We clean silt out of culverts, road ditches and settling basins, and we still send people in with a suction hose. I want a tracked underwater robot that digs the sludge loose and pumps it away, plus the station on the bank that powers it. One person on the bank drives it and needs to see where it's going. Figure on 40 sets a year, for us and other drainage contractors.

It has to move 75 m³/h against 12 m of head, up to 40 m from the station and in water 10 m deep. Our smallest culvert is 700 mm wide and 1.1 m high inside, and it must get through with its hoses on. The truck crane takes 350 kg, so that's the robot's limit; the whole set can weigh 1,000 kg dry. The digging end has to lift itself plus 30 kg of sludge and hose, and clear the floor by 100 mm for travelling. Expect gravel, branches and the odd stone that jams things, and a jam mustn't break anything. The station gets 1.6 x 0.9 m of van floor and 1.7 m of height, and two people must be able to move it across a paved yard. Sites give us 380 V three-phase through a 63 A plug, and we may draw 25 kW. Our discharge hoses are 4 inch cam-and-groove and the wash water comes on G1/2. After a stop or a power cut, nothing may start again by itself.

Build cost should stay around 45,000 euros a set. We're a sheet-metal and welding shop with a lathe and a mill, two welders, and no money for moulds or dies beyond a few simple patterns.

## Design

**What the job asks**

The 700 mm culvert sets the robot's width, and the 25 kW supply sets its power. The other load cases are:
- a stone stalling the digging tool
- the head lifted full
- 40 m of tether dragged along the bottom
- the reel pulling that tether back

**1. Pump at the sludge, power on the bank**

A pump on the bank would have to suck, and the atmosphere gives less than 10 m of suction, against the 12 m of head asked for. The slurry pump therefore rides on the robot and pushes.

Submerged electric motors would need mains voltage in the water and a reducer on every slow axis. Oil motors give torque directly and can stall behind a relief valve. So the station makes oil pressure, and a tether carries it.

A 22 kW motor turns a 52 cm³ pump: 52 × 1,470 rpm is 76 L/min, about 73 after leakage. At 16 MPa that is 19.5 kW of oil. Dredging takes about 49 L/min for the slurry pump, 16 for the auger and 7 for the tracks. I reckon on 11.5 MPa left at the motors.

**2. Two track drives in 270 mm**

The tracks are 130 wide on 400 centres, so 270 mm remains between them. Each motor is 144 long from its flange, and the two end 2 mm apart. There is no length for a gearbox, so each sprocket sits on its motor's 25 mm shaft.
- One 160 cm³ motor gives 250 N·m. On the 103 mm pitch radius that is 2.4 kN per track.
- The tether weighs 1.72 kg/m without oil, and less than that under water even when full. Dragging 41 m of it at a friction of 0.6 takes about 0.4 kN, the reel holds back 0.1 kN, and I allow 1.5 kN for the discharge hose. That makes 2.0 kN against 4.8 kN.
- Ground pressure in air is 280 × 9.81 / (2 × 0.648 × 0.13 m²) = 16 kPa.

The motor's own bearings carry the sprocket. Idler and rollers run on pairs of 6003 bearings behind pressure-type lip seals. An M16 screw tensions each track.

**3. A digging head that stays narrow**

A 200 mm auger with opposed flights brings sludge to a central grate. A motor in line with it would stand at least 144 mm outside the cheek and bring the robot to about 680 mm wide. I put the motor on the hood instead, with a 16B chain that dips into oil in a case 67 mm deep. Chain pull is 240 N·m / 53 mm = 4.5 kN, against 60 kN breaking load.

The grate is 20 mm thick, with 22 mm slots between 12 mm bars. A stone at the stalled auger's rim pushes with 290 N·m / 0.1 m = 2.9 kN. It does most on the grate's border, 12 mm wide and 194 long between its seats: 2,900 × 194 / 4 / 800 mm³ = 176 MPa, below the 210 MPa at which 304 yields. Relief valves limit the motor.

**4. Lifting the head with slim cylinders**

Head and load come to about 130 kg. With their centre no further from the pivot than the auger's axis, 303 mm, that needs at most 386 N·m. Two 25/16 cylinders lie along the hull's sloping shoulders and lift by pulling. At 8 MPa against 1.5 MPa in the return, each pulls 1.58 kN. The lever is shortest, 154 mm, with the head down, and still gives 487 N·m. A stroke of 125 covers -10 to +30 degrees. Check valves hold the load.

**5. The slurry pump stands upright**

There is height to spare but no width, so the pump's shaft is vertical and its outlet points up. A 25 cm³ gear motor turns a 180 mm semi-open impeller directly. At 1,840 rpm the rim runs at 17.3 m/s. I estimate 85 m³/h at 14 m. A face seal, an oil chamber and a lip seal protect the bearings. The wear plate under the vanes is replaceable.

**6. A reel that holds 50 m and bends hoses gently**

The flat tether is 66 x 32: three hoses, a 24-core cable and a strain rope. The 273 mm barrel takes 8 lanes of 5 layers, at radii from 152 to 280: 54 m, less 2 m lost at the barrel's slot. A 324 mm barrel would leave room for only four layers inside the 640 mm rims, about 45 m. Less the slot and two turns that stay on the drum, that is 41 m, with nothing over for the way from the reel to the water.

The gearmotor and chain give 150:1. Torque is limited to 120 N·m, so the pull is 0.43 kN with the drum full and 0.79 kN on the first layer, when most tether is out.

**7. Stainless in the water, painted steel on the bank**

The cost aim decides this. The robot's sheet is 304, pickled and unpainted. The station never enters the water, so it has a frame of 40 x 40 S235 tube and painted panels. Highly loaded keyed shafts and the sprocket hubs are tempered 420.

**8. Stopping and seeing**

Two cameras send video to the radio transmitter's screen. A stop button, lost radio, a phase fault or a tank switch drops the safety relay. It opens the motor contactor and the valve supply, and takes the reel's torque away. The pump restarts only after a reset and a separate start button.

**Hoses, cables and bought parts**

- Both lines of each drive start at one valve section, in a sealed box under the deck hatch. The tether parts there at two flat-face couplings and a plug; its drain hose is unscrewed at the hull's front wall.
- A rotary union and a slip ring carry oil and current into the drum.
- Motors, cylinders, valves, tracks, bearings, chains, switchgear, reel drive and castors are bought.

**Making, at 40 sets a year**

- Plates, hull, hood, tank and panels: laser-cut and folded. Bends are straight and most holes go in the flat.
- Frame: sawn tube, drilled in jigs.
- Hubs, track axles, pins and housings: turned.
- Pump casing and bearing tower: sand-cast iron, machined on their fits.
- Impeller: investment-cast 316, because its curved vanes would be slow to mill. Printed wax patterns save a die.
- Auger flights: laser-cut sectors, pressed to shape.
- Gaskets: laser-cut rubber, so no dies.

**Assembly and service**

1. Weld the hull, head, frame, tank and drum; pickle or paint them.
2. Build the track units and bolt them under the hull.
3. Fit the valve box, lamps and tether arm, then pin on the head, pump and cylinders.
4. Put the reel drive and drum into the frame, wind the tether, then fit the power unit.
5. Fit and wire the control box, fill with oil and test every stop.

Wear plate and sprockets unbolt; the grate does too, but only after the auger is out, which stands 9 mm in front of it. A hatch in the station's back reaches filler and filter.

**Check against the brief**

- 75 m³/h at 12 m: to be tested; estimate 85 at 14.
- 40 m out, 10 m deep: reach met in length, since the slope is 41 m and the tether 50. Two turns, 2 m, stay on the drum, so 7 are over for the way from the reel to the water. With the discharge hose on the bottom, grip would fall short: 2.0 kN is 73% of the robot's weight in air, more than silt holds. So each set needs floats that carry this hose full of sludge; they aren't in the model yet and have to be sized. The 0.5 kN left is 18%, and a larger share of the weight under water, still to be tested on silt. Sealing to be tested; 10 m of sludge is about 0.12 MPa against wheel and auger seals rated for 0.5.
- Culvert width 700: to be tested with the wash hose on. The robot measures 610 over plugs and caps, 668 with the tether arm hard over to the left. A wash coupling that points sideways would end 262 from the centre line and leave its hose 88 to bend in, so an elbow turns it up.
- Culvert height 1.1 m: to be tested with the real hose and its floats. Outlet 447 + bend 390 + half a hose 57 is about 0.9 m, and the hose's own coupling comes on top.
- Robot 350 kg: met by estimate, 280; to be weighed. Set 1,000 kg: not shown. The estimate of 890 leaves 110 for the hose's floats, the sling and the drum's guard and guide, whose weights have to be worked out.
- Lift with 30 kg: met, 487 N·m against 386. Clearance 100: met, about 128 at full lift.
- Jams: to be tested, on grate, auger flights and relief settings. A grate of 12 mm would see 252 MPa in a bar whose ends can turn, and 488 in its border, both above yield. At 20 mm the bar sees 2,900 × 100 / 4 / 800 mm³ = 91 MPa, and the border 176.
- Van space 1.6 x 0.9 x 1.7 m: met as drawn, 1.39 x 0.80 x 1.50 m over slip ring, inlet, brake pedals and eye bolts. The reel's new guide and guard may add 0.10 m of depth at most, to be checked.
- Moving in the yard: to be tested. Four 300 kg castors carry about 670 kg with oil, but 75 mm wheels want hard ground.
- 380 V, 63 A: met by rating, about 45 A. 25 kW: to be tested; the rating is 25, with nothing to spare.
- 4 inch and G1/2 couplings: met, by a 4 inch male end to EN 14420-7 on the pump and a G1/2 thread in the jet pipe.
- No restart by itself: met in the circuit for every drive, to be tested on each set. The lamps, the cameras and the control box's small fan would come back with the power; a self-holding relay keeps them off until the reset is pressed.
- One operator with a view: to be tested in dirty water.
- 45,000 euros: not costed; bought parts, material and shop hours have to be added up before release. Painted steel, laser-cut parts and direct track drives serve it.

Weak spots on the first machine:
- The head clears 448 mm but the tracks span 530, so their outer edges run on uncut silt. Scrapers on the front edges of the head's cheeks must turn these strips, 41 mm a side, in to the auger.
- Grip, not torque, limits the pull. If silt doesn't hold the 0.5 kN, the tracks need deeper lugs.
- With 200 N·m at the reel, a steep pull would put 1.31 kN × 0.385 m = 504 N·m on the tether tray. I estimate that its floor starts to yield near 360. The reel's limit of 120 N·m makes it 303 and leaves 0.79 kN on the first layer for a tether that takes 0.4.
- Two pump hoses pass within about 1 mm of each other and can chafe: they need a spacer clamp or a new route. A burst at 16 MPa can injure, so both also get abrasion sleeves, which the model leaves off. The front lamps stand 191 from the centre line, since at 185 one would be only 3 from a hose; now it is about 9. Their brackets stand only 3 from the lift cylinders' rods, where a caught stone could score them, so the brackets must be cut narrower there.
- The operator lays the tether's lanes by hand, and must keep a tight tether from turning sharply over the 48 mm guide rollers, since its hoses need a bend radius of 110. A hand can be drawn in. The reel's buttons run it only while they are held, but the drum still needs a guard, and a lever-moved guide with rollers along a 110 radius instead of these two.
- The robot hangs level only with longer rear sling legs, and its lugs need a proof lift. Each set needs a matching sling, which has still to be drawn, and must pass that lift before first use.
- The valve manifold and tether clamp are made to order.

The drum's guard and guide are a missed need. The guide's travel over the 8 lanes, its hold on a pull of 0.79 kN and the guard's opening round it have to be worked out. The model that follows doesn't have them, and they hold up its release.

design.py (build123d, millimetres) builds the pieces and their assembly, and ends with product, the parts list, where each made piece names the folder of its shop programs. Its other words: bodies: what moves as one, the first standing still; joins: how the copies of a body hold; joints: a tree, each at 0 in the pose drawn; stops: copies that meet at the end of a range; loops: pins that close a linkage; couples: gears, screws, belts and cables; cables: drawn only; order: each copy with the way it comes from, and how far; show: about six seconds of the product at work; digs: goes into the ground; yearly: how many are made in a year; spec: the ratings, loads, sizes and flows of such a product; drives: what moves each axis; tools: tool points with their payload. Part 1 of 7:

FILE: design.py
"""Tracked sludge dredging robot with its hydraulic power station and hose reel.

The crawler drives toward +y; the origin lies on the floor under the middle of its sprocket axis.
The station has a frame of its own: x along its front, y toward its back.
"""

from functools import cache
from math import acos, asin, atan2, cos, degrees, dist, hypot, pi, radians, sin, tan

from build123d import *


SIDES = (-1, 1)  # left, right
CLEAR = {3: 3.4, 4: 4.5, 6: 6.6, 8: 9, 10: 11, 12: 13.5, 16: 17.5}  # ISO 273 medium
PITCH = {3: 0.5, 4: 0.7, 6: 1, 8: 1.25, 10: 1.5, 12: 1.75, 16: 2}
HEX_HEAD = {6: (10, 4), 8: (13, 5.3), 10: (16, 6.4), 12: (18, 7.5), 16: (24, 10)}  # across flats, high
SUNK_HEAD = 2.24  # ISO 10642, in diameters
NUT_HEIGHT = {6: 5.2, 8: 6.8, 12: 10.8, 16: 14.8}
BEARINGS = {6003: (17, 22.8, 35, 10), 6205: (25, 33.6, 52, 15)}  # bore, inner ring, outside, width
TIGHT_25, FREE_25 = 25.015, 24.98  # a 25 mm shaft as m5 and as g6
BEARING_PRESS = 0.02  # a housing under its outer ring, as N7
GASKET_T, GASKET_GAP = 2, 1.6  # washers in the bolt holes stop each gasket at a squeeze of 20 %
CLINCH = {4: (5.4, 7.9, 2), 6: (8.7, 11, 4)}  # self-clinching nuts: hole, body, height
RIVET_NUT = {6: (9, 12), 8: (11, 14)}  # hole, length as set
SEAL_W = 7  # DIN 3760 sizes; lips that face the sludge are short, for the 0.12 MPa at 10 m
KEYS = {19: (6, 6, 3.5), 20: (6, 6, 3.5), 25: (8, 7, 4), 48: (14, 9, 5.5)}  # DIN 6885 by shaft: wide, high, sunk
WASHER = {6: (6.4, 12, 1.6), 8: (8.4, 16, 1.6), 16: (17, 30, 3)}  # ISO 7089
FINE, PORT_D, FEED_D, DRAIN_D, PORT_THREAD = 1.5, 18, 22, 14, 12  # ISO 6149 ports: pitch, three sizes, a stud's length
# ISO 606 chains: pitch, roller, inner width, the plates' half height and thickness, and the teeth's middle on a hub
CHAIN_10B, CHAIN_16B = (15.875, 10.16, 9.65, 7, 3, 17), (25.4, 15.88, 17.02, 10.5, 7, 21.8)
PINION_TEETH, PINION_HUB, PINION_LENGTH, PINION_SCREW = 15, 57, 30, 6

# Tracks
TRACK_X, TRACK_W, TRACK_PITCH, TRACK_LINKS, TEETH = 200, 130, 72, 27, 9
WHEELBASE = (TRACK_LINKS - TEETH) * TRACK_PITCH / 2
BELT_IN, BELT_OUT, AXLE_Z = 95, 112, 124  # radii over the wheels, the carcass and the lugs
FRAME_X, FRAME_T, FRAME_REAR = 145, 12, -78
FRAME_OUTLINE = [(FRAME_REAR, 79, 10), (-45, 45, 10), (690, 45, 10), (728, 85, 10), (728, 163, 10), (690, 203, 10), (-45, 203, 10),
                 (FRAME_REAR, 169, 10)]
FRAME_WINDOWS = [(255, 150), (395, AXLE_Z)]  # the front one reaches the tension screw
SIDE_X, SIDE_T = 270, 6
SIDE_OUTLINE = [(-80, 32, 70), (728, 32, 60), (728, 198, 45), (-80, 198, 70)]
SIDE_WINDOW = (15, 100)
ROLLER_D, WHEEL_HALF, WHEEL_SEAT = 90, 37, 19
AXLE_D, SEAL_LAND, SHIELD_D, SHIELD_T = 17, 25, 38, 5
AXLE_STUD, AXLE_THREAD, AXLE_GROOVE = 33, 22, (14, 49, 51.7)  # an M16 stud; an O-ring's groove: floor, from, to
STUD_HOLE, AXLE_WASHER_T = 16.4, 4
ROLLER_Z = AXLE_Z - BELT_IN + ROLLER_D / 2
AXLES = [(170, ROLLER_Z), (335, ROLLER_Z), (500, ROLLER_Z), (WHEELBASE, AXLE_Z)]  # three rollers and the idler
IDLER_SLOT, IDLER_SLACK = 35, 8  # its travel, and its middle behind the axle
DISC_T, IDLER_HUB_D = 15, 52
HUB_START, HUB_FLANGE, HUB_END, HUB_SPIGOT, HUB_PCD = 13, 47.5, 62, 45, 68  # from the motor's flange
END_WASHER_T = 6
FORK_X, FORK_T, FORK_BACK, FORK_TOP, FORK_EYE = WHEEL_HALF + 1, 4, 535, 26, SHIELD_D + 0.5
CROSSHEAD_T, SCREW_SEAT_D, SCREW_SEAT = 15, 17, 3
BLOCK_Y, BLOCK_T, TENSION_SCREW = 440, 16, 130
TIE_W, TIE_H, TIE_T, TIE_Z, TAB_T = 224, 68, 6, 130, 10
TIE_BOLTS = [(90, TIE_Z - 18), (90, TIE_Z + 18)]

# Hydraulic motors, SAE A two-bolt flange
PILOT_D, PILOT_H, EAR_X, MOTOR_FLANGE = 82.55, 6, 53.2, 18
PILOT_SEAT, PILOT_HOLE = 82.6, 83  # bored, and laser-cut
ORBITAL_D, ORBITAL_L, ORBITAL_SHAFT = 86, 144, 56
ORBITAL_PORTS, ORBITAL_PORT_Y = [(-18, -122), (18, -98)], 52
EARS = [(-EAR_X, 0), (EAR_X, 0)]

# Hull
HULL_T, HULL_R, HULL_X, HULL_REAR, HULL_FRONT = 4, 5, 235, 30, 620
FLOOR_Z, SHOULDER_Z, DECK_X, DECK_Z, HATCH_X = 265, 370, 145, 487, 118
SHOULDER = atan2(DECK_Z - SHOULDER_Z, HULL_X - DECK_X)
COVER_T, COVER_X, DECK_SCREW_X = 3, 141, 129
REAR_COVER, STRAP, FRONT_COVER = (25, 372), (374, 410), (412, 625)
REAR_SCREWS, FRONT_SCREWS = (55, 200, 345), (440, 595)
STRAP_Y, SHOULDER_STRAP = sum(STRAP) / 2, (180, 102)  # its middle and its length
DECK_SCREWS = (*REAR_SCREWS, STRAP_Y, *FRONT_SCREWS)
CROSS_Y, CROSS_T = (150, 545), 10
PAD_T, PAD_Z = 10, 162
PAD_BOLTS = [(y, PAD_Z + z) for y in (-28, 28) for z in (-20, 20)]
FLOOR_WINDOW_Y = 95  # hoses to the travel motors, and the drain
TETHER_PORT, TETHER_PORT_D = (-25, 438), 74
REAR_LEAD_PORTS = [(-132, 460), (52, 463), (132, 460)]
FRONT_PORTS = [(-200, 313), (-140, 400), (140, 400), (-140, 356)]
FRONT_PORT_D, LEAD_PORT_D, LIFT_PORT_D, LEAD_D = 42, 32, 16, 6  # a lead's port passes its moulded plug
ELBOWS = [(-118, 462), (-82, 462), (-40, 462)]
ELBOW_LEANS, ELBOW_SPOUT = (0, 5, 10), (62, 0, 20)  # each leans so far to the left; where its hose leaves it
LIFT_PORT_Y, LIFT_PORT_X = (215, 445), 180
POST_X, POST_D, POST_WALL, POST_TOP, POST_CAP_D, POST_CAP_T = 188, 27, 2, 772, 88, 6
LUG_Z, LUG_T, LUG_L = 472, 8, 105
REAR_LUG, FRONT_LUG = (55, 76), (540, 43)  # place along the hull, reach

# Lamps and cameras
LAMP_D, LAMP_L, LAMP_FOOT, SHELF_W, SHELF_T = 100, 110, 55, 44, 6
REAR_LAMP, FRONT_LAMP = (132, -55, 460), (191, 645, 562)  # the middle of the housing; the front brackets clear the rams' rods by 3
CAMERA_H, REAR_CAMERA_X, HEAD_CAMERA = 67, 52, (20, 1012)

# Tether tray and arm
TRAY_X, TRAY_T, TRAY_R, TRAY_Z, TRAY_END, TRAY_TOP, TRAY_LIP = 82, 8, 15, 272, -160, 372, 310
GUIDE_Y, GUIDE_ANGLE = -115, 209
GUIDE_W, GUIDE_T, GUIDE_TOP, GUIDE_END, GUIDE_LID = 80, 4, 440, 385, 215
GUIDE_FOOT, GUIDE_FOOT_T = (-45, 30), 10
TRAY_NOTCH = -107  # the left wall rises here, and stops the arm short of the lamp
SWIVEL_FLANGE, SWIVEL_FLANGE_T, SWIVEL_STUD, SWIVEL_THREAD, SWIVEL_BOSS = 60, 5, 27, 20, (45, 44)
TRAY_FLOOR = TRAY_Z + TRAY_T
GUIDE_WEB = [(37, TRAY_FLOOR + 12), (86, 356), (262, 354)]
GUIDE_OUTLINE = [(GUIDE_FOOT[0], TRAY_FLOOR + 2), (GUIDE_FOOT[1], TRAY_FLOOR + 2), (86, 356, 8), (GUIDE_END, 352, 3),
                 (GUIDE_END, GUIDE_TOP), (62, GUIDE_TOP, 15), (GUIDE_FOOT[0], 300, 10)]
CLAMP_SCREWS, CLAMP_Z, CLAMP_CAP, CLAMP_GAP, CLAMP_X = (285, 340), 390, 40, 3, 35.5
CLAMP_SPAN, CLAMP_OVAL, CLAMP_SQUEEZE = (CLAMP_SCREWS[0] - 12, CLAMP_SCREWS[1] + 12), (42, 72), 1.5
CLAMP_THREAD = 13
# Hoses that are sold for reels: pressure SAE 100R17 DN16 (21 MPa, least bend radius 100), return EN 854 2TE DN19 (4.5 MPa, radius 110),
# case drain braided polyurethane 12 x 17 (1 MPa, radius 65). They are laced flat, so that both large hoses bend alike
PRESSURE_HOSE, RETURN_HOSE, DRAIN_HOSE, TETHER_CABLE, ROPE_D = 24, 26, 17, 15, 5
BUNDLE = {PRESSURE_HOSE: (0, 20), RETURN_HOSE: (0, -20), DRAIN_HOSE: (-7.5, 0.5), TETHER_CABLE: (8.5, 0.5)}  # where each lies in the tether
BUNDLE_T, BUNDLE_W = DRAIN_HOSE + TETHER_CABLE, 66
ROPE_PLACE, ROPE_ANCHOR, ROPE_END_L = (13.5, 11), (24, 430), 40
CAP_SCREWS = [(u, v) for u in CLAMP_SCREWS for v in (-30, 30)]
CLAMP_JAW = CLAMP_Z + CLAMP_GAP / 2

# Valve box
BOX_X, BOX_T, BOX_REAR, BOX_FRONT, BOX_TOP, BOX_FOOT = 98, 4, 215, 550, 400, 50
BOX_Z, BOX_Y = FLOOR_Z + HULL_T, (BOX_REAR + BOX_FRONT) / 2
RIM_T, RIM_W, BOX_LID_T = 6, 18, 6
BOX_BOLTS = [(x, y) for x in (-70, 70) for y in (BOX_REAR - 35, BOX_FRONT + 35)]
LID_SCREWS = [(s * (BOX_X + 9), BOX_Y + k * 80) for s in SIDES for k in range(-2, 3)] + [(x, y) for x in (-45, 45)
        for y in (BOX_REAR - 9, BOX_FRONT + 9)]
BOX_LID_Z = BOX_TOP + RIM_T + GASKET_GAP
ON_BOX = BOX_LID_Z + BOX_LID_T
MANIFOLD_X, MANIFOLD_Y, MANIFOLD_Z, MANIFOLD_LAND = 60, (222, 542), BOX_LID_Z - 60, 8  # its gasket lies in a rebate as wide as the land
PORT_PAD_X, PORT_PAD_Y, PORT_Z, PORT_X, PORT_STAGGER = 36, (235, 529), ON_BOX + 1, 20, 25
MANIFOLD_BOLTS = [(side * 46.5, 242 + 70 * k) for side in SIDES for k in range(5)]
VALVE_Y = {name: 302 + 50 * k for k, name in enumerate(("left track", "right track", "auger", "lift", "slurry pump"))}
WORK_PORTS = {name: [(side * PORT_X, y + side * PORT_STAGGER / 2) for side in SIDES] for name, y in VALVE_Y.items()}  # A and B
FEED_PORTS = [(side * PORT_X, 252) for side in SIDES]
SPOUT, FEED_SPOUT, LEAD_SPOUT, TETHER_SPOUT = (28, 0, 22), (94, 0, 26), (24, 0, 20), (40, 0, 26)  # where hose or cable leaves a fitting
SOCKET_X, SOCKET_D, TETHER_SOCKET_D, SOCKET_THREAD = 77, 12, 25, 12
TETHER_SOCKET = (-SOCKET_X, 262)
SOCKETS = {  # place on the lid, and the way the plug points
    "rear left lamp": (-SOCKET_X, 352, 180),
    "rear camera": (SOCKET_X, 240, 270),
    "rear right lamp": (SOCKET_X, 295, 0),
    "head camera": (SOCKET_X, 402, 0),
    "front right lamp": (SOCKET_X, 494, 0),
    "front left lamp": (SOCKET_X, 526, 90),
}
STRIP_Y, STRIP_Z, STRIP_H, STRIP_SCREWS = 402, MANIFOLD_Z + 16, 22, (-91, 91)

# Head lift
PIVOT, PIVOT_D, BUSH_D, BUSH_FLANGE = (715, 300), 25, 32, 3
PIVOT_PLAY, PIVOT_HEAD = 0.6, 7
PIN_D = PIVOT_D - 0.12  # the bush closes as it is pressed in
LIFT_RANGE = (-10, 30)
BRACKET_T, ARM_X, ARM_T = 12, 270, 12
BRACKET_OUTLINE = [(530, 272, 8), (PIVOT[0] + 28, 272, 27), (PIVOT[0] + 28, 328, 27), (690, 328, 20), (620, 358, 20), (530, 358, 8)]
ARM_OUTLINE = [(680, 265, 33), (778, 255, 20), (778, 130, 12), (877, 130, 12), (877, 275, 15), (819, 330, 40), (819, 525, 23),
               (771, 525, 23), (771, 365, 30), (680, 335, 33)]
ARM_TIES = [(755, 300), (850, 230)]  # for cable ties
RAM_X, RAM_EYE, ROD_EYE, EYE_W, RAM_PIN_D = 224, (317, 428), (795, 478), 20, 16
ROD_PIN_HOLE = RAM_PIN_D + 0.2
RAM_D, RAM_BORE, ROD_D, RAM_FLOOR, PISTON_L, GLAND_L = 32, 25, 16, 35, 15, 22
ARM_SPACER, SPACER_TUBE = (859, 170), (25, 50, 2.5)  # its middle; wide, high, wall
RAM_LUG_T, CLIP_GROOVE, CLIP_T = 12, 12, 1.3

# Hood and auger
HOOD_X, HOOD_T, CHEEK_T, HOOD_BACK, HOOD_TOP = 224, 4, 6, 847, 255
HOOD_SECTION = [(1075, 205), (1030, HOOD_TOP), (HOOD_BACK, HOOD_TOP), (HOOD_BACK, 40), (895, 10)]
CHEEK_LOWER = [(843, HOOD_TOP), (843, 34, 8), (890, 5, 8), (1030, 5, 20), (1082, 60, 20), (1082, 292, 18)]
SCREEN_SLOTS, SCREEN_PITCH, SCREEN_GAP, SCREEN_L, SCREEN_Z = 6, 34, 22, 100, 122
DUCT_X, DUCT_T = 122, 3
GRATE_T, GRATE_H, GRATE_PLAY, GRATE_SEAT_T, GRATE_SEAT_W = 20, 124, 0.5, 12, 25
GRATE_Y, GRATE_SCREW_X, GRATE_SCREW_Z = HOOD_BACK + HOOD_T - GRATE_T, DUCT_X - GRATE_SEAT_W / 2, (-40, 40)
GRATE_SCREWS = [(side * GRATE_SCREW_X, z) for side in SIDES for z in GRATE_SCREW_Z]
DUCT_SECTION = [(737, HOOD_TOP), (737, 130), (800, 52), (HOOD_BACK, 52)]
AUGER, AUGER_D, AUGER_TUBE, AUGER_WALL, AUGER_HALF = (960, 122), 200, 89, 4, 180
FLIGHT_PITCH, FLIGHT_T, FLIGHTS, FLIGHT_START = 128, 4, 3, 22
HUB_INNER, HUB_PLUG, HUB_SCREW, HUB_FLOOR, HUB_RIM = 126, 164, 187, 194, 218
HOUSING_D, HOUSING_START, HOUSING_FLANGE, HOUSING_PCD, AUGER_BEARING = 68, 200, 6, 86, 212
AUGER_FLOAT = 4  # each way: the right bearing slides in its housing, and takes up what the welded hood and auger stray
IDLE_DRILL = 20  # its point stays in that housing's floor
BORE_CLIP, SHAFT_CLIP = (55, 2.15, 2), (23.9, 1.3, 1.2)  # DIN 472 52 and DIN 471 25 locate the left bearing: groove, its width, the clip's
HOUSING_SEAT, HOUSING_GROOVE = HOUSING_D + 0.1, (65, 225.6, 228.3)  # for an O-ring of 2: floor, from, to
CHEEK_LEAD_IN = (1.6, 20, 0.3)  # ISO 3601-2, for that ring: depth, angle, radius of its edges
PINION_X, AUGER_TEETH, AUGER_PINION_HUB, TAKE_UP = 237, 13, 65, 7
AUGER_MOTOR = (AUGER[0], AUGER[1] + 7.5 * CHAIN_16B[0] - 0.5)  # 28 links, with slack
MOTOR_PAD_T, MOTOR_PAD_X, MOTOR_PAD_BOLTS, SHAFT_OPENING = 12, 68, [(y, z) for y in (-52, 52) for z in (-38, 38)], 50
# The chain case stands out far enough for its rim to pass the lift arm
CASE_HALF, CASE_DEPTH, CASE_T, CASE_COVER_T, CASE_Z = 75, 54, 3, 5, (AUGER[1], AUGER_MOTOR[1] + TAKE_UP)
CASE_PLUGS = [(AUGER[0], CASE_Z[0] - 56), (AUGER[0], CASE_Z[1] + 56)]  # drain, and filler: 1 L of oil, with air above it
JET, JET_D, JET_WALL, JET_HALF, JET_AIM = (1058, 268), 27, 4, 236, -30
JET_X, JET_THREAD = (-165, -55, 55, 165), 15
G_HALF, G_HALF_PITCH = 20.955, 1.814  # ISO 228 G1/2

# Slurry pump; heights from the top of its deck
PUMP, PUMP_DECK_T = (55, 795), 12
PUMP_Z = HOOD_TOP + PUMP_DECK_T
PUMP_DECK_OUTLINE = [(-ARM_X, 737), (-75, 737, 15), (-18, 646, 15), (128, 646, 15), (128, 737, 15), (ARM_X, 737), (ARM_X, 868),
                     (212, 868, 15), (212, 994, 15), (48, 984, 15), (-55, 868, 15), (-ARM_X, 868)]
VOLUTE = [(99, 206), (103, 248), (108, 290), (114, 330), (120, 10), (126, 50), (132, 90), (157, 138)]  # radius, angle
OUTLET, OUTLET_BORE = (-160, -6), 100
# The casing is turned so that its outlet stands upright ahead of the post. The 4 inch discharge hose arches aft on 390 mm onto the post's
# disc, where it is strapped; a hose stocking on the right rear lug takes its drag, and it trails astern beside the tether
CASING_TURN, OUTLET_D = -120, 108
CASING_H, CASING_WALL, CASING_FLOOR, CASING_DRAFT, EAR_D, INLET_D = 66, 9, 12, 1.5, 28, 90
CASING_BOLTS = [(-52, -104), (58, -108), (134, 10), (87, 112), (-86, 136), (-226, 30), (-150, -80)]
WEAR_D, WEAR_T, WEAR_Z, WEAR_PCD = 184, 5, 10, 150
WEAR_SEAT, PUMP_COVER_T = WEAR_D + 0.4, 12
COVER_LEAD_IN = (2.5, 20, 0.3)  # ISO 3601-2, for the O-ring on the tower's spigot: depth, angle, radius of its edges
COVER_Z = CASING_H + GASKET_GAP
IMPELLER_D, VANES, VANE_T, VANE_Z, SHROUD_Z, SHROUD_T, IMPELLER_HUB = 180, 6, 7, 17, 54, 6, (32, 66)
VANE_INLET, VANE_ANGLES = 42, (28, 30)  # a vane's inner radius; its angles to the circumference there and at the rim
IMPELLER_BOSS, IMPELLER_BORE = 40, 20
TOWER_SPIGOT, TOWER_PCD, TOWER_FOOT, TOWER_TOP = 95, 160, 94, 276
TOWER_SEAT, TOWER_FLANGE_D, SEAL_SEAT, OIL_BORE = TOWER_SPIGOT + 0.05, 184, 47, 43
SPIGOT_GROOVE, PILOT_GROOVE = (92, 4, 6.7), (88, 1.5)  # for O-rings of 2: floor, from, to; rim, depth
TOWER_OUTSIDE = [(122, TOWER_FOOT), (122, TOWER_FOOT + 6), (98, 235), (136, 256), (136, TOWER_TOP)]
FACE_SEAT, LOWER_BEARING, UPPER_BEARING, SHAFT_TOP, PLUG_Z = (81, 91), 141, 201, 243, 113
GEAR_MOTOR_L, GEAR_PORTS, GEAR_PORT_TURNS = 100, [(0, 20), (18, -14)], (22, 40)  # its hose ends are turned so far from left to aft
GEAR_DRAIN, GEAR_DRAIN_TURN = (-10, -16), 105
# The anti-cavitation line runs from an ISO 6149 port of the motor's outlet, on top, to one of its inlet, in its side
BYPASS_D, BYPASS_HOSE, CHECK_VALVE_H = 12, 10, 22
BYPASS_PORTS = [((30, 12, GEAR_MOTOR_L), (0, 0, 1)), ((-42, 18, GEAR_MOTOR_L - 15), (-1, 0, 0))]  # mouth, and the way it looks
BYPASS_TURNS = (168, -10)  # of its hose ends
# Swept hose ends by thread: the hexagon's flats and height; the stem's tube, rise, bend and reach; the ferrule's diameter and length
SWEPT_ENDS = {PORT_D: ((22, 14), (15, 40, 45, 70), (25, 36)), DRAIN_D: ((17, 10), (12, 30, 90, 50), (20, 28)),
              BYPASS_D: ((17, 10), (8, 26, 90, 38), (14, 22))}

# Transmitter
RADIO, RADIO_TURN, RADIO_W, RADIO_H, RAIL_Z, RAIL_D = (38, 200), -5, 196, 96, 132, 16
RAIL_HALF = RADIO_W / 2 + 4
SLING_W, SLING_T = 34, 2
SLING = [(-24, -110, 127), (33, -213, 72), (73, -307, 46), (84, -337, 10), (92, -343, -50), (120, -341, -105), (163, -325, -130),
         (194, -296, -105), (194, -269, -50)]  # from the transmitter

# Station frame
STATION_AT, STATION_TURN = (-1706, -510), 35
LENGTH, DEPTH, HEIGHT, TUBE, TUBE_WALL, TUBE_R = 1230, 690, 1450, 40, 3, 4
BASE_Z, SILL_Z, BAY_X, APRON_Z, STUB_X, CAP_T = 110, 206, 570, 450, 625, 12
BED_Z, MID_X, EDGE = SILL_Z + TUBE, BAY_X - TUBE / 2, TUBE / 2
CORNERS = [(x, y) for x in (EDGE, LENGTH - EDGE) for y in (EDGE, DEPTH - EDGE)]
BEARER_X, BEARER_HOLES, BEARER_WALL = (118, 458, 640, 740), (70, 135, 185, 630), 4
PANEL_HOLE, BEARER_HOLE = RIVET_NUT[6][0], RIVET_NUT[8][0]
CASTER_PAD, CASTER_PAD_T, CASTER_X, CASTER_D, CASTER_TRAIL = (100, 84), 10, 70, 75, 24
CASTERS = [(x, y) for x in (CASTER_X, LENGTH - CASTER_X) for y in (CASTER_PAD[1] / 2, DEPTH - CASTER_PAD[1] / 2)]
CASTER_BOLTS = [(x, y) for x in (-36, 36) for y in (-27, 27)]

# Panels
SKIN, RETURN = 1.5, 22
POST_SCREWS, MID_SCREWS = [330 + 260 * k for k in range(5)], [540 + 275 * k for k in range(4)]
TOP_SCREWS, APRON_SCREWS, CORNER_SCREW_Z = (58, 285, 512), (610, 885, 1160), 298
PANEL_SCREWS = [*[(EDGE, z) for z in POST_SCREWS], *[(MID_X, z) for z in MID_SCREWS], *[(x, HEIGHT - EDGE) for x in TOP_SCREWS],
                *[(x, APRON_Z - EDGE) for x in APRON_SCREWS], (LENGTH - EDGE, CORNER_SCREW_Z)]
END_SCREW_Y, END_SCREW_Z = 30, (430, 860, 1290)
END_SCREWS = [(y, z) for y in (END_SCREW_Y, DEPTH - END_SCREW_Y) for z in END_SCREW_Z]
VENT_L, VENT_PITCH, LEFT_VENTS, RIGHT_VENTS, LOW_VENTS = 74, 100, (345, 1144), (380, 1186), 472
GRILLE, GRILLE_SPOKE = (288, 503), 7
GRILLE_RINGS = [(148, 137), (127, 120), (111, 104), (95, 88), (79, 72), (62, 16)]
MAINS, INLET_NECK, INLET_DEPTH = (450, 1100), 60, 100  # IEC 60309 63 A
INLET_BOLTS, INLET_STUD = [(x, z) for x in (-42, 42) for z in (-42, 42)], (370, 1100)  # the stud earths the panel
HATCH, HATCH_W, HATCH_H, HATCH_LAP = (405, 850), 200, 260, 24  # in the back, over the oil's filler and filter
HATCH_SCREWS = [(HATCH[0] + x * (HATCH_W + HATCH_LAP) / 2, HATCH[1] + z * (HATCH_H + HATCH_LAP) / 2) for x in SIDES for z in SIDES]
AERIAL, SLIP_LEAD, SLIP_LEAD_D = (215, 120), (215, 775), 21
GAUGE, GAUGE_PORT, GAUGE_BRACKET_T = (452, 763), 66, 3
FRAME_STUD = 55  # the frame's earth stud, beside the gauge on its bracket

# Control box
DOOR, DOOR_W, DOOR_H, DOOR_DEPTH, DOOR_GAP = (287, 1118), 377, 368, 30, 3.5
BEZEL, BEZEL_T, CONTROL_DEPTH = 426, 2, 210
DOOR_Y = -SKIN - BEZEL_T
OPENING_W, OPENING_H = DOOR_W + 2 * DOOR_GAP, DOOR_H + 2 * DOOR_GAP
HINGE_IN, HINGE_BACK = 10, 9
HINGE = (DOOR[0] - DOOR_W / 2 + HINGE_IN, DOOR_Y + HINGE_BACK)
CONTROL_HOLE, LEGEND_T = 22.5, 1.5  # IEC 60947-5-1
CONTROLS = [(185 + 50 * k, z) for z in (1152, 1082) for k in range(5)]
RED, GREEN, BLACK = (0, 6, 9), (1, 2, 5, 7, 8), (3, 4)
LATCH_X = 437
REBATE_W, REBATE_T, DOOR_SEAL_W, DOOR_SEAL_T, DOOR_SEAL_SHUT = 18, 2, 14, 10, 7  # the door's edge sinks 3 into the sponge
LATCH_GRIP = DOOR_DEPTH + DOOR_SEAL_SHUT + REBATE_T
CAM_REACH, CAM_T, CAM_FLAT, CAM_RAMP = 28, 5, 14, (7, 3.6)  # the latch's cam; its ramp: long, high
BACKPLATE, BACKPLATE_T, BACKPLATE_Y = (344, 334), 2, CONTROL_DEPTH - SKIN - 16
BACKPLATE_STUDS = [(x, z) for x in (-160, 160) for z in (-157, 157)]
DIN_L, LONG_DIN_L, DIN_RAILS = 125, 204, [(-103, 105), (-103, 0), (103, -105), (65, 65)]  # the last is the long one
DIN_SCREWS = [(x + side * 45, z) for x, z in DIN_RAILS for side in SIDES]
SWITCHGEAR = {  # rail, place across the backplate; wide, high, deep
    "Branch breaker": (0, -143, 45, 82, 74),
    "Phase monitor": (0, -109, 18, 82, 66),
    "Main breaker": (0, -70, 54, 82, 80),
    "Fan breaker": (1, -143, 45, 82, 80),
    "Safety relay": (1, -108, 22, 90, 92),
    "Fuse row": (1, -83, 24, 60, 44),
    "Terminal row": (1, -55, 24, 50, 44),
    "Tether terminals": (2, 72, 62, 72, 70),
    "Receiver": (2, 135, 60, 84, 100),
    "Motor starter": (3, -9, 55, 185, 130),
    "Reel inverter": (3, 61, 72, 143, 130),
    "Supply unit": (3, 134, 63, 125, 113),
    "Lamp relay": (3, 21.75, 6.2, 80, 94),
}
EARTH_STUD, DOOR_STUD = (-160, -53), (-120, 11)  # on the backplate, and in the door's edge
# A filter fan low on the right draws from the open reel bay, and the air leaves high on the left: 55 m3/h carry 100 W at 6 K
BOX_VENT, BOX_VENT_D, VENT_FRAME, VENT_FRAME_T, VENT_HOOD = (-100, 90), 116, 150, 3, 124
VENT_SCREWS = [(x, y) for x in (-68, 68) for y in (-68, 68)]
BOARD, BOARD_AT, BOARD_T, BOARD_LIFT = (190, 84), (-65, -105), 2, 10
BOARD_ROW, BOARD_INLET, BOARD_SIGNALS = 35, -70, 11  # its rows of terminals, and those of the supply and the receiver
BOARD_COILS = [-52 + 13 * k + 12 * (k > 4) for k in range(10)]  # its channels, with room for a post in the middle
BOARD_HOLES = [*[(x, y) for x in (-90, 90) for y in (-37, 37)], (-28, 37), (12.5, -37)]
GLAND_CABLE, GLAND_Y = {16: 8, 25: TETHER_CABLE, 32: 20}, 134  # the cable that each thread's gland grips
GLANDS = {"fan": (-150, 16), "earth": (-118, 16), "mains": (-70, 32), "motor": (-9, 32), "reel": (32, 16), "tether": (72, 25),
          "tank": (115, 16), "aerial": (150, 16)}  # place across the box's floor, and thread

# Power unit
TANK_X, TANK_Y, TANK_TOP, TANK_T, SKID_T = (22, 512), (220, 615), 680, 3, 6
TANK_Z, TANK_RIM_T, TANK_RIM_W, TANK_LID_T = BED_Z + SKID_T, 10, 30, 16
LID_Z = TANK_TOP + TANK_RIM_T + GASKET_GAP
TANK_SCREWS = [(x, y) for x in (37, 300, 398, 497) for y in (TANK_Y[0] + 15, TANK_Y[1] - 15)]  # clear of the motor's flange
POWER, POWER_PCD, BELL_T = (182, 456), 300, 18  # IEC 60072 FF300
FILTER, RELIEF, FILLER, STEM_D = (455, 460), (440, 290), (425, 548), 30
SIGHT_GLASS, TANK_DRAIN, DRAIN_BOSS = (560, 620), (560, TANK_Z + 21), (28, 8)
PROBE_Z = SIGHT_GLASS[1] - 100  # the tip senses the oil's heat; the float trips 50 above it, with the pump's strainer still deep in oil
CLEANING, CLEANING_D = (400, 430), 200

# Reel
REEL_Y, REEL_Z, REEL_X, FLANGE_D, FLANGE_T, REEL_RIM = 345, 885, (604, 1146), 612, 6, 14
# Angles round the drum count from its back over its top, as the tether is wound
BARREL_D, BARREL_T, BARREL_SLOT, SLOT_ANGLES, KEY_HOLE_D = 273, 3, (680, 795), (110, 230), 16
FIRST_LAYER = (BARREL_D + BUNDLE_T) / 2
# The tether climbs through the slot on one arc, which runs out into the first layer: its radius, and where hoses and ramp begin
CLIMB_R, CLIMB_START, RAMP_START = 118, 130, 175
STUD_HEX, STUD_TOP, NUT_TOP, STEM_BEND, STEM_RUN, FERRULE_L = 8, 18, 28, 25, 70, 40  # swivel hose ends on their studs
ROPE_LUG, ROPE_LUG_T, ROPE_ANGLE, ROPE_REACH = 26, 15, 270, 45  # the rope meets the barrel at this angle, so far from its lug
WHEEL_TEETH, WHEEL_X, WHEEL_T, WHEEL_PCD, WHEEL_THREAD = 45, 574, 9, 108, 18
REEL_HUB_D, REEL_HUB_L, REEL_HUB_X = 130, 44, (WHEEL_X + CHAIN_10B[-1] + WHEEL_T / 2, 1120)
HUB_SCREW_Z, HUB_SCREW_ANGLES = 35, (135, 163)
TRUNNION_D, TRUNNION_HEAD, TRUNNION_X, LEFT_HEAD_X, LEAD_BORE = 50, 85, (486, 1245), (583, 640), 22
SCREW_GROOVE, SOCKET_SCREW = (3, 8.4), 12  # set screws bear in grooves: deep, wide; the outer ones lie so far from the ends
OIL_WAYS = [  # two for the feed and one for the drain: a passage from the left end, and the port that it meets in the head
    *[((13, 132, (3, side * 11)), (FEED_D, 40, (6, side * 21))) for side in SIDES], ((10, 112, (-14, 0)), (DRAIN_D, 52, (-22, 0)))]
PORT_HOUSING = (1.8, 2.4, 15)  # ISO 6149-1, for the stud's O-ring: its mouth over the thread, its depth, its cone
PORT_RING = (2.7, 2.2)  # ISO 6149-2: the O-ring's bore under the thread, and its cord
SPIGOT_SEAT, SEAT_LEAD_IN, REAM_STOCK = 16, (2, 30), 0.3  # reamed H8 for the union's spigots: depth, lead-in and its angle
SPIGOT_L, SPIGOT_PLAY, SPIGOT_RING_Z, SPIGOT_CORD = 12, 0.15, 8, 1.5
STUDS = {FEED_D: (27, 26, 32), DRAIN_D: (19, 18, 22)}  # ISO 8434-1, 18L and 12L: the stud's flats, its cone's thread, the nut's flats
HOSE_ENDS = {RETURN_HOSE: (0, 104, 18), PRESSURE_HOSE: (1, 55, 18), DRAIN_HOSE: (2, 80, 12)}  # oil way, stem's height and tube
BLOCK_X, BLOCK_H, BLOCK_BOLTS, BLOCK_FOOT, INSERT_SCREW = (546, 1199), 57.2, (-79.5, 79.5), 21, -26  # UCP210
RAIL_X, RAIL_TOP = (MID_X, 1202), REEL_Z - BLOCK_H
RAIL_SLEEVE_D, RAIL_SLEEVE_WALL = 22, 2
SHIMS, SHIM_T, DRIVE_BASE_T, GEAR_FOOT = 3, 2, 10, 12  # a shim less on each bearer takes up the chain
DRIVE_Z = BED_Z + SHIMS * SHIM_T + DRIVE_BASE_T
GEAR_Z = DRIVE_Z + 90
GUARD_T, GUARD_HALF, GUARD_X, GUARD_Z = 2, 135, (BAY_X, 600, 606), (DRIVE_Z + 3, 1020)
GUARD_SCREWS = [(REEL_Y - GUARD_HALF + 13, z) for z in (340, 700, 960)]
GEAR_BOLTS = [(x, REEL_Y + y) for x in (630, 714) for y in (-73, 73)]
UNION_D, UNION_L, SLIP_RING_D, SLIP_RING_L, ROTOR_D, ROTOR_SOCKET, ROTOR_T = 100, 135, 99, 130, 72, 24, 5
STAY_Z, STAY_T, STAY_REACH = 804, 6, 100
STAY_X = (RAIL_X[0] - EDGE - STAY_REACH, RAIL_X[1] + EDGE + STAY_REACH)
JOINT_FEET = (TRUNNION_X[0] - STAY_X[0], STAY_X[1] - TRUNNION_X[1])
COUPLING_SCREW = -45  # the set screw in the oil pump's coupling
# The flat tether winds in 8 lanes. Five layers (radii 152 to 280) hold 54 m, less 2 m at the slot, and end 23 mm under the rim.
LANE_LAYERS = (5, 5, 5, 5, 4, 4, 5, 3)  # with 4 m paid out
WINDING_R = FIRST_LAYER + (max(LANE_LAYERS) - 1) * BUNDLE_T
FAIRLEAD_X, FAIRLEAD_Y, FAIRLEAD_Z, FAIRLEAD_TOP, FAIRLEAD_D, FAIRLEAD_T = (600, 1160), 22, (510, 650), 682, 48, 5


# Features that many pieces share

CUT = Mode.SUBTRACT
MIDDLE = [(0, 0)]
UP, DOWN, AHEAD, BACK, RIGHT, LEFT = (0, 0, 1), (0, 0, -1), (0, 1, 0), (0, -1, 0), (1, 0, 0), (-1, 0, 0)


def polar(radius, angle):
    return radius * cos(radians(angle)), radius * sin(radians(angle))


def ring_of(circle, count, start=45):
    return [polar(circle / 2, start + 360 * k / count) for k in range(count)]


def rod(d, z0, z1, at=MIDDLE, on=Plane.XY, mode=Mode.ADD):
    """Round bosses from z0 to z1 above a plane."""
    with Locations(*[on.location * Pos(x, y, (z0 + z1) / 2) for x, y in at]):
        Cylinder(d / 2, abs(z1 - z0), mode=mode)


def bore(d, z0, z1, at=MIDDLE, on=Plane.XY):
    rod(d, z0, z1, at, on, CUT)


def block(x0, x1, y0, y1, z0, z1, mode=Mode.ADD):
    with Locations(((x0 + x1) / 2, (y0 + y1) / 2, (z0 + z1) / 2)):
        Box(abs(x1 - x0), abs(y1 - y0), abs(z1 - z0), mode=mode)


def holes(d, at):
    """Round holes in the open sketch."""
    with Locations(*at):
        Circle(d / 2, mode=CUT)


def hexagon(flats, z0, z1, mode=Mode.ADD):
    with BuildSketch(Plane.XY.offset(z0)) as sketch:
        RegularPolygon(flats / 2, 6, major_radius=False)
    extrude(sketch.sketch, z1 - z0, mode=mode)


def outline(corners):
    """A sketch through corners (x, y), or (x, y, radius) where they are rounded."""
    with BuildSketch() as sketch:
        Polygon(*[c[:2] for c in corners], align=None)
        for x, y, radius in (c for c in corners if len(c) == 3):
            fillet(sketch.vertices().sort_by_distance((x, y, 0))[0], radius)
    return sketch.sketch


def oblong(x0, x1, y0, y1, *radius):
    (x0, x1), (y0, y1) = sorted((x0, x1)), sorted((y0, y1))
    return outline([(x0, y0, *radius), (x1, y0, *radius), (x1, y1, *radius), (x0, y1, *radius)])


def half_section(steps):
    """The sketch of a turned piece through (diameter, z), or (diameter, z, chamfer)."""
    points, corners = [Vector(s[0] / 2, s[1]) for s in steps], []
    for k, (step, p) in enumerate(zip(steps, points)):
        near = (points[k - 1], points[(k + 1) % len(points)])
        corners += [p + (q - p).normalized() * step[2] for q in near] if len(step) == 3 else [p]
    return Plane.XZ * outline([(c.X, c.Y) for c in corners])


def folded(corners, t, radius):
    """The section of a folded sheet: corners of one face, with the metal to their left."""
    points = [Vector(*c) for c in corners]
    lefts = [Vector(0, 0, 1).cross((b - a).normalized()) for a, b in zip(points, points[1:])]
    face, back = [], []
    for k, p in enumerate(points):
        a, b = lefts[max(k - 1, 0)], lefts[min(k, len(lefts) - 1)]
        q, turn = p + (a + b) * (t / (1 + a.dot(b))), a.cross(b).Z
        radii = [(), ()] if abs(turn) < 1e-6 else [(radius + t,), (radius,)][:: 1 if turn > 0 else -1]
        face.append((p.X, p.Y, *radii[0]))
        back.append((q.X, q.Y, *radii[1]))
    return outline(face + back[::-1])


def pan(w, h, depth, t):
    """A sheet on z = 0 with four edges folded up. Its corners meet edge to edge; they are welded shut, and drawn as folded."""
    for plane, across, along in ((Plane.XZ, w, h), (Plane.YZ, h, w)):
        section = folded([(-across / 2, depth), (-across / 2, 0), (across / 2, 0), (across / 2, depth)], t, t)
        extrude(plane * section, along / 2 - 2.5 * t, both=True)
        for side in SIDES:
            wall = oblong(side * (across / 2 - t), side * across / 2, 2.5 * t, depth)
            extrude(plane * wall, along / 2 - t - 0.2, both=True)


def blind_thread(d, z, depth, way):
    """Steps of a tapped hole on the axis, from the drill's point out to its mouth at z; it goes in along way."""
    core, drilled = d - PITCH[d], depth + 3 * PITCH[d]
    return [(0, z + way * (drilled + 0.3 * core)), (core, z + way * drilled), (core, z + way * depth), (d, z + way * depth), (d, z)]


def blind_hole(d, depth, at, on=Plane.XY, tapped=None):
    """Drilled holes below a plane, down to the drill's shoulder; tapped is (thread, length)."""
    mouth = [(d, -tapped[1]), (tapped[0], -tapped[1]), (tapped[0], 0)] if tapped else [(d, 0)]
    hole = Solid.revolve(half_section([(0, -depth - 0.3 * d), (d, -depth), *mouth, (0, 0)]).face(), 360, Axis.Z)
    add([on.location * Pos(x, y) * hole for x, y in at], mode=CUT)


def tapped_hole(d, length, at, on=Plane.XY):
    blind_hole(d - PITCH[d], length + 3 * PITCH[d], at, on, (d, length))


def keyway(shaft, z0, z1):
    """A DIN 6885 keyway in a hub, toward +x."""
    wide, high, sunk = KEYS[shaft]
    block(0, shaft / 2 + high - sunk + 0.3, -wide / 2, wide / 2, z0, z1, CUT)


def key_seat(shaft, middle, length, mode=CUT):
    """A DIN 6885 A seat in a shaft, toward +x; added, it is the key itself."""
    wide, high, sunk = KEYS[shaft]
    with BuildSketch(Plane.YZ.offset(shaft / 2 - sunk)) as seat:
        with Locations((0, middle)):
            SlotOverall(length, wide, rotation=90)
    extrude(seat.sketch, high, mode=mode)


def sleeve(inside, outside, length):
    with BuildPart() as piece:
        revolve(half_section([(inside, 0, 0.5), (outside, 0, 0.5), (outside, length, 0.5), (inside, length, 0.5)]))
    return piece.part


def two_bolt_flange(d, ear):
    with BuildSketch() as sketch:
        Circle(d / 2)
        SlotCenterToCenter(2 * EAR_X, ear)
        make_hull()
    return sketch.sketch


# Standard parts


@cache
def make_bolt(d, length):
    with BuildPart() as bolt:
        hexagon(HEX_HEAD[d][0], 0, HEX_HEAD[d][1])
        rod(d, -length, 0)
    return bolt.part


@cache
def make_cap_screw(d, length):
    with BuildPart() as screw:
        rod(HEX_HEAD[d][0], 0, d)
        rod(d, -length, 0)
        hexagon(0.8 * d, d / 2, d, CUT)
    return screw.part


@cache
def make_round_screw(d, length, head, high):
    """Button and pan heads."""
    with BuildPart() as screw:
        revolve(half_section([(0, -length), (d, -length), (d, 0), (head, 0), (head, high / 3), (0.6 * head, high), (0, high)]))
        hexagon(0.6 * d, high / 3, high, CUT)
    return screw.part


def make_sunk_screw(d, length):
    with BuildPart() as screw:
        revolve(half_section([(0, -length), (d, -length), (d, -0.62 * d), (SUNK_HEAD * d, 0), (0, 0)]))
        hexagon(0.66 * d, -d / 3, 0, CUT)
    return screw.part


@cache
def make_set_screw(d, length):
    with BuildPart() as screw:
        rod(d, -length, 0)
        hexagon(d / 2, -length / 3, 0, CUT)
    return screw.part


@cache
def make_nut(d):
    with BuildPart() as nut:
        hexagon(HEX_HEAD[d][0], 0, NUT_HEIGHT[d])
        bore(d, 0, NUT_HEIGHT[d])
    return nut.part


def make_lock_nut(d, high):
    with BuildPart() as nut:
        add(make_nut(d))
        revolve(half_section([(d, NUT_HEIGHT[d]), (1.4 * d, NUT_HEIGHT[d]), (1.2 * d, high), (d, high)]))
    return nut.part


def make_clinch_nut(d):
    hole, body, high = CLINCH[d]
    with BuildPart() as nut:
        revolve(half_section([(d, -0.9), (hole, -0.9), (hole, 0), (body, 0), (body, high), (d, high)]))
    return nut.part


def make_rivet_nut(d):
    """Flush at z = 0; its thin head and the bulge that setting raises behind the wall are left off."""
    hole, length = RIVET_NUT[d]
    with BuildPart() as nut:
        revolve(half_section([(d + 1, 0), (hole, 0), (hole, -length), (d, -length), (d, d - length), (d + 1, d - length)]))
    return nut.part


def make_o_ring(inside, cord):
    with BuildPart() as ring:
        Torus((inside + cord) / 2, cord / 2)
    return ring.part


@cache
def make_ring(inside, outside, high):
    """Washers and spacers."""
    with BuildPart() as ring:
        rod(outside, 0, high)
        bore(inside, 0, high)
    return ring.part


def make_washer(d):
    return make_ring(*WASHER[d])


def make_plug(d, flats):
    """With its bonded seal."""
    with BuildPart() as plug:
        rod(flats + 3, 0, 3)
        hexagon(flats, 3, 9)
        rod(d, -9, 0)
    return plug.part


def make_stud(d, length):
    with BuildPart() as stud:
        rod(d, 0, length)
    return stud.part


def make_inner_ring(number):
    inside, ring, _, wide = BEARINGS[number]
    with BuildPart() as inner:
        revolve(half_section([(inside, 0, 0.3), (ring, 0), (ring, wide), (inside, wide, 0.3)]))
    return inner.part


def make_outer_ring(number):
    _, ring, outside, wide = BEARINGS[number]
    with BuildPart() as outer:
        revolve(half_section([(ring + 0.1, 0), (outside, 0, 0.3), (outside, wide, 0.3), (ring + 0.1, wide)]))
    return outer.part


def make_lip_seal(shaft, seat):
    """Its open side, which faces what it keeps out, lies on z = 0."""
    with BuildPart() as seal:
        revolve(half_section([(shaft, 1), (shaft + 3, 1), (shaft + 3, 5), (seat - 3, 5), (seat - 3, 0), (seat, 0), (seat, SEAL_W),
                              (shaft, SEAL_W)]))
    return seal.part


def make_e_clip(groove, outside, t):
    with BuildPart() as clip:
        rod(outside, 0, t)
        bore(groove, 0, t)
        block(0, outside, -0.42 * groove, 0.42 * groove, 0, t, CUT)
    return clip.part


def make_key(shaft, length):
    with BuildPart() as key:
        key_seat(shaft, 0, length, Mode.ADD)
    return key.part


def make_gland(d):
    """Cable gland; its thread points to -z."""
    with BuildPart() as gland:
        hexagon(d + 4, 0, 5)
        revolve(half_section([(0, -8), (d, -8), (d, 5), (d + 3, 5), (d + 3, 20, 3), (0, 20)]))
        bore(GLAND_CABLE[d], -8, 20)
    return gland.part


def make_gland_nut(d):
    with BuildPart() as nut:
        hexagon(d + 4, 0, 4)
        bore(d, 0, 4)
    return nut.part

def make_grommet(hole, t, lead=None):
    """With a lead's diameter it is split, and goes round the lead once the plug has passed the hole."""
    inside, lip = lead or hole - 5, hole + min(3, hole / 10)
    with BuildPart() as grommet:
        revolve(half_section([(inside, -2), (lip, -2), (lip, 0), (hole, 0), (hole, t), (lip, t), (lip, t + 2), (inside, t + 2)]))
        if lead:
            block(-0.25, 0.25, -lip, 0, -2, t + 2, CUT)
    return grommet.part


def make_circlip(inside, outside, t):
    """DIN 471 and 472, as they sit; their lugs are left off."""
    with BuildPart() as clip:
        add(make_ring(inside, outside, t))
        block(0, outside, -inside / 10, inside / 10, 0, t, CUT)
    return clip.part


def pitch_radius(chain, teeth):
    return chain[0] / 2 / sin(pi / teeth)


def chain_teeth(chain, teeth):
    """A sprocket's toothed disc, with a gap toward +y."""
    _, roller, inside, plate, _, middle = chain
    with BuildSketch(Plane.XY.offset(middle)) as disc:
        Circle(pitch_radius(chain, teeth) + 0.4 * plate)
        holes(roller + 1.6, ring_of(2 * pitch_radius(chain, teeth) + 1.6, teeth, 90))
    extrude(disc.sketch, round(0.47 * inside, 1), both=True)


def make_pinion(chain, teeth, hub):
    """Finished-bore sprocket: hub from z = 0, keyway toward +x, M6 set screw toward -x."""
    with BuildPart() as pinion:
        chain_teeth(chain, teeth)
        rod(hub, 0, PINION_LENGTH)
        bore(25, 0, PINION_LENGTH)
        keyway(25, 0, PINION_LENGTH)
        bore(6, -hub / 2, 0, [(0, PINION_SCREW)], Plane.YZ)
    return pinion.part


def make_chain(size, teeth, other_teeth, centres, phase=0):
    """Roller chain round a sprocket at the origin, with a gap toward +y, and another at +y, which is turned by phase teeth."""
    pitch, roller, inside, plate, thick, _ = size
    r0, r1 = pitch_radius(size, teeth), pitch_radius(size, other_teeth)
    spread = degrees(acos((r0 - r1) / centres))
    rollers = [polar(r0, 90 + a) for a in (360 * k / teeth for k in range(teeth)) if spread <= a <= 360 - spread]
    far = [polar(r1, 90 + a) for a in (360 * (k + phase) / other_teeth for k in range(-other_teeth, other_teeth)) if abs(a) <= spread]
    far = [(x, y + centres) for x, y in far]
    for a, b in ((rollers[-1], far[0]), (far[-1], rollers[0])):
        links = round(dist(a, b) / pitch)
        rollers += [(a[0] + (b[0] - a[0]) * k / links, a[1] + (b[1] - a[1]) * k / links) for k in range(1, links)]

    def band(grow):
        lean = 90 - spread
        a, b = polar(r0 + grow, lean), polar(r1 + grow, lean)
        with BuildSketch() as sketch:
            Polygon((-a[0], a[1]), a, (b[0], b[1] + centres), (-b[0], b[1] + centres), align=None)
            Circle(r0 + grow)
            with Locations((0, centres)):
                Circle(r1 + grow)
        return sketch.sketch

    with BuildPart() as chain:
        for z in (-inside / 2 - thick, inside / 2):
            extrude(Plane.XY.offset(z) * (band(plate) - band(-plate)), thick)
        rod(roller, -inside / 2, inside / 2, rollers + far)
    return chain.part


# Track units


def make_track():
    """Endless rubber track about the sprocket's axis, the idler toward +x."""
    bend, half = TEETH * TRACK_PITCH / 2, TRACK_W / 2

    def link(s):
        far, s = divmod(s % (TRACK_LINKS * TRACK_PITCH), bend + WHEELBASE)
        place = Rot(0, 0, 180 * min(s / bend, 1)) * Pos(-max(s - bend, 0), 0)
        return Pos(WHEELBASE, 0) * Rot(0, 0, 180) * place if far else place

    def loop(radius):
        with BuildSketch() as sketch:
            with Locations((WHEELBASE / 2, 0)):
                SlotCenterToCenter(WHEELBASE, 2 * radius)
        return sketch.sketch

    def each_link(piece, phase, z=0):
        return [link((k + phase) * TRACK_PITCH) * Pos(0, 0, z) * piece for k in range(TRACK_LINKS)]

    with BuildPart() as lug:
        extrude(outline([(-23, BELT_OUT - 4), (23, BELT_OUT - 4), (16, AXLE_Z - 1), (11, AXLE_Z - 0.5), (0, AXLE_Z), (-11, AXLE_Z - 0.5),
                         (-16, AXLE_Z - 1)]), 27, both=True)
        for side in SIDES:
            split(bisect_by=Plane((0, BELT_OUT + 3, side * 27), z_dir=(0, -1, -side)))
    with BuildPart() as horn:
        extrude(outline([(-14, BELT_IN + 2), (-6, BELT_IN - 20), (6, BELT_IN - 20), (14, BELT_IN + 2)]), 6, both=True)
    with BuildPart() as window:
        block(-16.5, 16.5, BELT_IN - 4, BELT_OUT + 2, -DISC_T / 2 - 1.5, DISC_T / 2 + 1.5)
    with BuildPart() as track:
        extrude(loop(BELT_OUT) - loop(BELT_IN), half, both=True)
        add([piece for side in SIDES
             for piece in each_link(lug.part, side / 4, side * (half - 28)) + each_link(horn.part, 0.5, side * 16.5)], clean=False)
        add(each_link(window.part, 0), clean=False, mode=CUT)
    return track.part


def axle_holes(d):
    holes(d, AXLES[:-1])
    with Locations((WHEELBASE - IDLER_SLACK, AXLE_Z)):
        SlotCenterToCenter(IDLER_SLOT, d, mode=CUT)


def make_frame_plate():
    with BuildPart() as plate:
        with BuildSketch():
            add(outline(FRAME_OUTLINE))
            holes(PILOT_HOLE, [(0, AXLE_Z)])
            holes(12, [(0, AXLE_Z - EAR_X), (0, AXLE_Z + EAR_X)])
            holes(10, [(y0 + y, z) for y0 in CROSS_Y for y, z in PAD_BOLTS])
            axle_holes(STUD_HOLE)
            with Locations(*FRAME_WINDOWS):
                RectangleRounded(70, 48, 10, mode=CUT)
        extrude(amount=FRAME_T)
    return plate.part


def make_side_plate():
    with BuildPart() as plate:
        with BuildSketch():
            add(outline(SIDE_OUTLINE))
            axle_holes(CLEAR[8])
            with Locations(SIDE_WINDOW):
                RectangleRounded(36, 28, 3, mode=CUT)
        extrude(amount=SIDE_T)
    return plate.part


def make_tie_tab():
    end = FRAME_X + FRAME_T
    with BuildPart() as tab:
        with BuildSketch():
            add(outline([(74, TIE_Z - 31, 5), (end, TIE_Z - 31), (end, TIE_Z + 20), (130, TIE_Z + 20, 5), (120, TIE_Z + 31, 5),
                         (74, TIE_Z + 31, 5)]))
            holes(10, TIE_BOLTS)
        extrude(amount=TAB_T)
    return tab.part


def make_tie_plate():
    with BuildPart() as plate:
        with BuildSketch():
            RectangleRounded(TIE_W, TIE_H, 3)
            holes(CLEAR[10], [(side * x, z - TIE_Z) for side in SIDES for x, z in TIE_BOLTS])
        extrude(amount=TIE_T)
    return plate.part


def make_tension_block():
    with BuildPart() as plate:
        with BuildSketch():
            root = FRAME_X + FRAME_T - TRACK_X
            add(outline([(root, -28), (26, -28, 12), (26, 28, 12), (root, 28)]))
            holes(16, MIDDLE)
        extrude(amount=BLOCK_T)
    return plate.part


def make_fork_leg():
    """About the idler's axle."""
    back = FORK_BACK - WHEELBASE
    with BuildPart() as leg:
        with BuildSketch():
            add(oblong(back, FORK_TOP, -FORK_TOP, FORK_TOP, 3))
            holes(FORK_EYE, MIDDLE)
        extrude(amount=FORK_T)
    return leg.part


def make_crosshead():
    """Cut away over the last roller's rims, which it passes as the track is slackened; the screw bears in its seat."""
    right = [(15, -16, 4), (21, -3, 2), (FORK_X, -3), (FORK_X, FORK_TOP)]
    with BuildPart() as head:
        extrude(outline(right + [(-x, *rest) for x, *rest in right[::-1]]), CROSSHEAD_T)
        bore(SCREW_SEAT_D, CROSSHEAD_T - SCREW_SEAT, CROSSHEAD_T)
    return head.part


def wheel_bore():
    """Seats for two 6003 bearings and their lip seals."""
    seat = BEARINGS[6003][2] - BEARING_PRESS
    return [(seat, WHEEL_HALF, 0.5), (seat, WHEEL_SEAT), (29, WHEEL_SEAT), (29, -WHEEL_SEAT), (seat, -WHEEL_SEAT), (seat, -WHEEL_HALF, 0.5)]


def make_roller():
    waist, gap = 46, 24  # the track's guide horns pass between the rims
    with BuildPart() as roller:
        revolve(half_section([(ROLLER_D, -WHEEL_HALF, 1), (ROLLER_D, -gap), (waist, -gap), (waist, gap), (ROLLER_D, gap),
                              (ROLLER_D, WHEEL_HALF, 1), *wheel_bore()]))
    return roller.part


def make_idler_hub():
    with BuildPart() as hub:
        revolve(half_section([(IDLER_HUB_D, -WHEEL_HALF, 1), (IDLER_HUB_D, WHEEL_HALF, 1), *wheel_bore()]))
    return hub.part


def make_idler_disc():
    with BuildPart() as disc:
        with BuildSketch():
            Circle(BELT_IN)
            holes(IDLER_HUB_D + 0.3, MIDDLE)
            holes(36, ring_of(120, 6))
        extrude(amount=DISC_T / 2, both=True)
    return disc.part


WHEEL_SHOULDER, SHIELD_Z, AXLE_END = WHEEL_SEAT + BEARINGS[6003][3], TRACK_X - FRAME_X - FRAME_T, SIDE_X - TRACK_X


def make_axle():
    """Its stud draws its flange onto the frame plate, and the flange shields the inner seal.

    It ends 0.3 short of the side plate, so that its bolt clamps the spacers and the inner rings.
    """
    d, end, stud, (floor, z0, z1) = AXLE_D - 0.01, AXLE_END - 0.3, -SHIELD_Z - AXLE_STUD, AXLE_GROOVE
    with BuildPart() as axle:
        revolve(half_section([(0, stud), (16, stud, 1.5), (16, -SHIELD_Z), (SHIELD_D, -SHIELD_Z, 0.5), (SHIELD_D, SHIELD_T - SHIELD_Z, 0.5),
                              (SEAL_LAND, SHIELD_T - SHIELD_Z), (SEAL_LAND, -WHEEL_SHOULDER, 1), (d, -WHEEL_SHOULDER), (d, z0), (floor, z0),
                              (floor, z1), (d, z1), (d, end, 0.5), *blind_thread(8, end, 18, -1)[::-1]]))
    return axle.part


def make_axle_spacer():
    """It carries the outer seal's land and its shield."""
    inside, shield = AXLE_D + 0.1, SHIELD_Z - SHIELD_T
    with BuildPart() as spacer:
        revolve(half_section([(inside, WHEEL_SHOULDER, 0.5), (SEAL_LAND, WHEEL_SHOULDER, 1), (SEAL_LAND, shield), (SHIELD_D, shield, 0.5),
                              (SHIELD_D, SHIELD_Z, 0.5), (SEAL_LAND, SHIELD_Z), (SEAL_LAND, AXLE_END, 0.5), (inside, AXLE_END, 0.5)]))
    return spacer.part


def make_bearing_spacer():
    return sleeve(AXLE_D + 0.1, 22, 2 * WHEEL_SEAT)


def make_sprocket():
    with BuildPart() as sprocket:
        with BuildSketch():
            Circle(BELT_IN)
            with PolarLocations(0, TEETH, 90):
                add(outline([(BELT_IN - 6, -16), (BELT_OUT - 2, -7, 4), (BELT_OUT - 2, 7, 4), (BELT_IN - 6, 16)]))
            holes(HUB_SPIGOT + 0.3, MIDDLE)
            holes(CLEAR[8], ring_of(HUB_PCD, 4))
            holes(22, ring_of(136, TEETH, 90))
        extrude(amount=DISC_T / 2, both=True)
    return sprocket.part


def make_sprocket_hub():
    """Bore and keyway for a 25 mm shaft with a DIN 6885 key."""
    with BuildPart() as hub:
        revolve(half_section([(25, HUB_START, 0.5), (46, HUB_START, 1), (46, HUB_FLANGE - 12), (88, HUB_FLANGE - 12, 1),
                              (88, HUB_FLANGE, 0.5), (HUB_SPIGOT, HUB_FLANGE), (HUB_SPIGOT, HUB_END, 1), (25, HUB_END, 0.5)]))
        bore(8, HUB_FLANGE - 12, HUB_FLANGE, ring_of(HUB_PCD, 4))
        keyway(25, HUB_START, HUB_END)
    return hub.part


def make_end_washer():
    return make_ring(CLEAR[8], 38, END_WASHER_T)


def make_orbital_motor():
    """Flange face on z = 0, ISO 6149 ports toward -y."""
    with BuildPart() as motor:
        extrude(two_bolt_flange(96, 26), -MOTOR_FLANGE)
        revolve(half_section([(0, -ORBITAL_L), (ORBITAL_D, -ORBITAL_L, 4), (ORBITAL_D, -45, 3), (78, -45), (78, 0), (PILOT_D, 0),
                              (PILOT_D, PILOT_H, 1), (0, PILOT_H)]))
        block(-33, 33, -48, 0, -136, -84)
        bore(CLEAR[12], -MOTOR_FLANGE, 0, EARS)
        bore(28.6, -40, PILOT_H)
        bore(36.2, -30.1, -19.9)
        rod(26, 48, ORBITAL_PORT_Y, ORBITAL_PORTS, Plane.XZ)
        bore(PORT_D, ORBITAL_PORT_Y - PORT_THREAD - 2, ORBITAL_PORT_Y, ORBITAL_PORTS, Plane.XZ)
    return motor.part
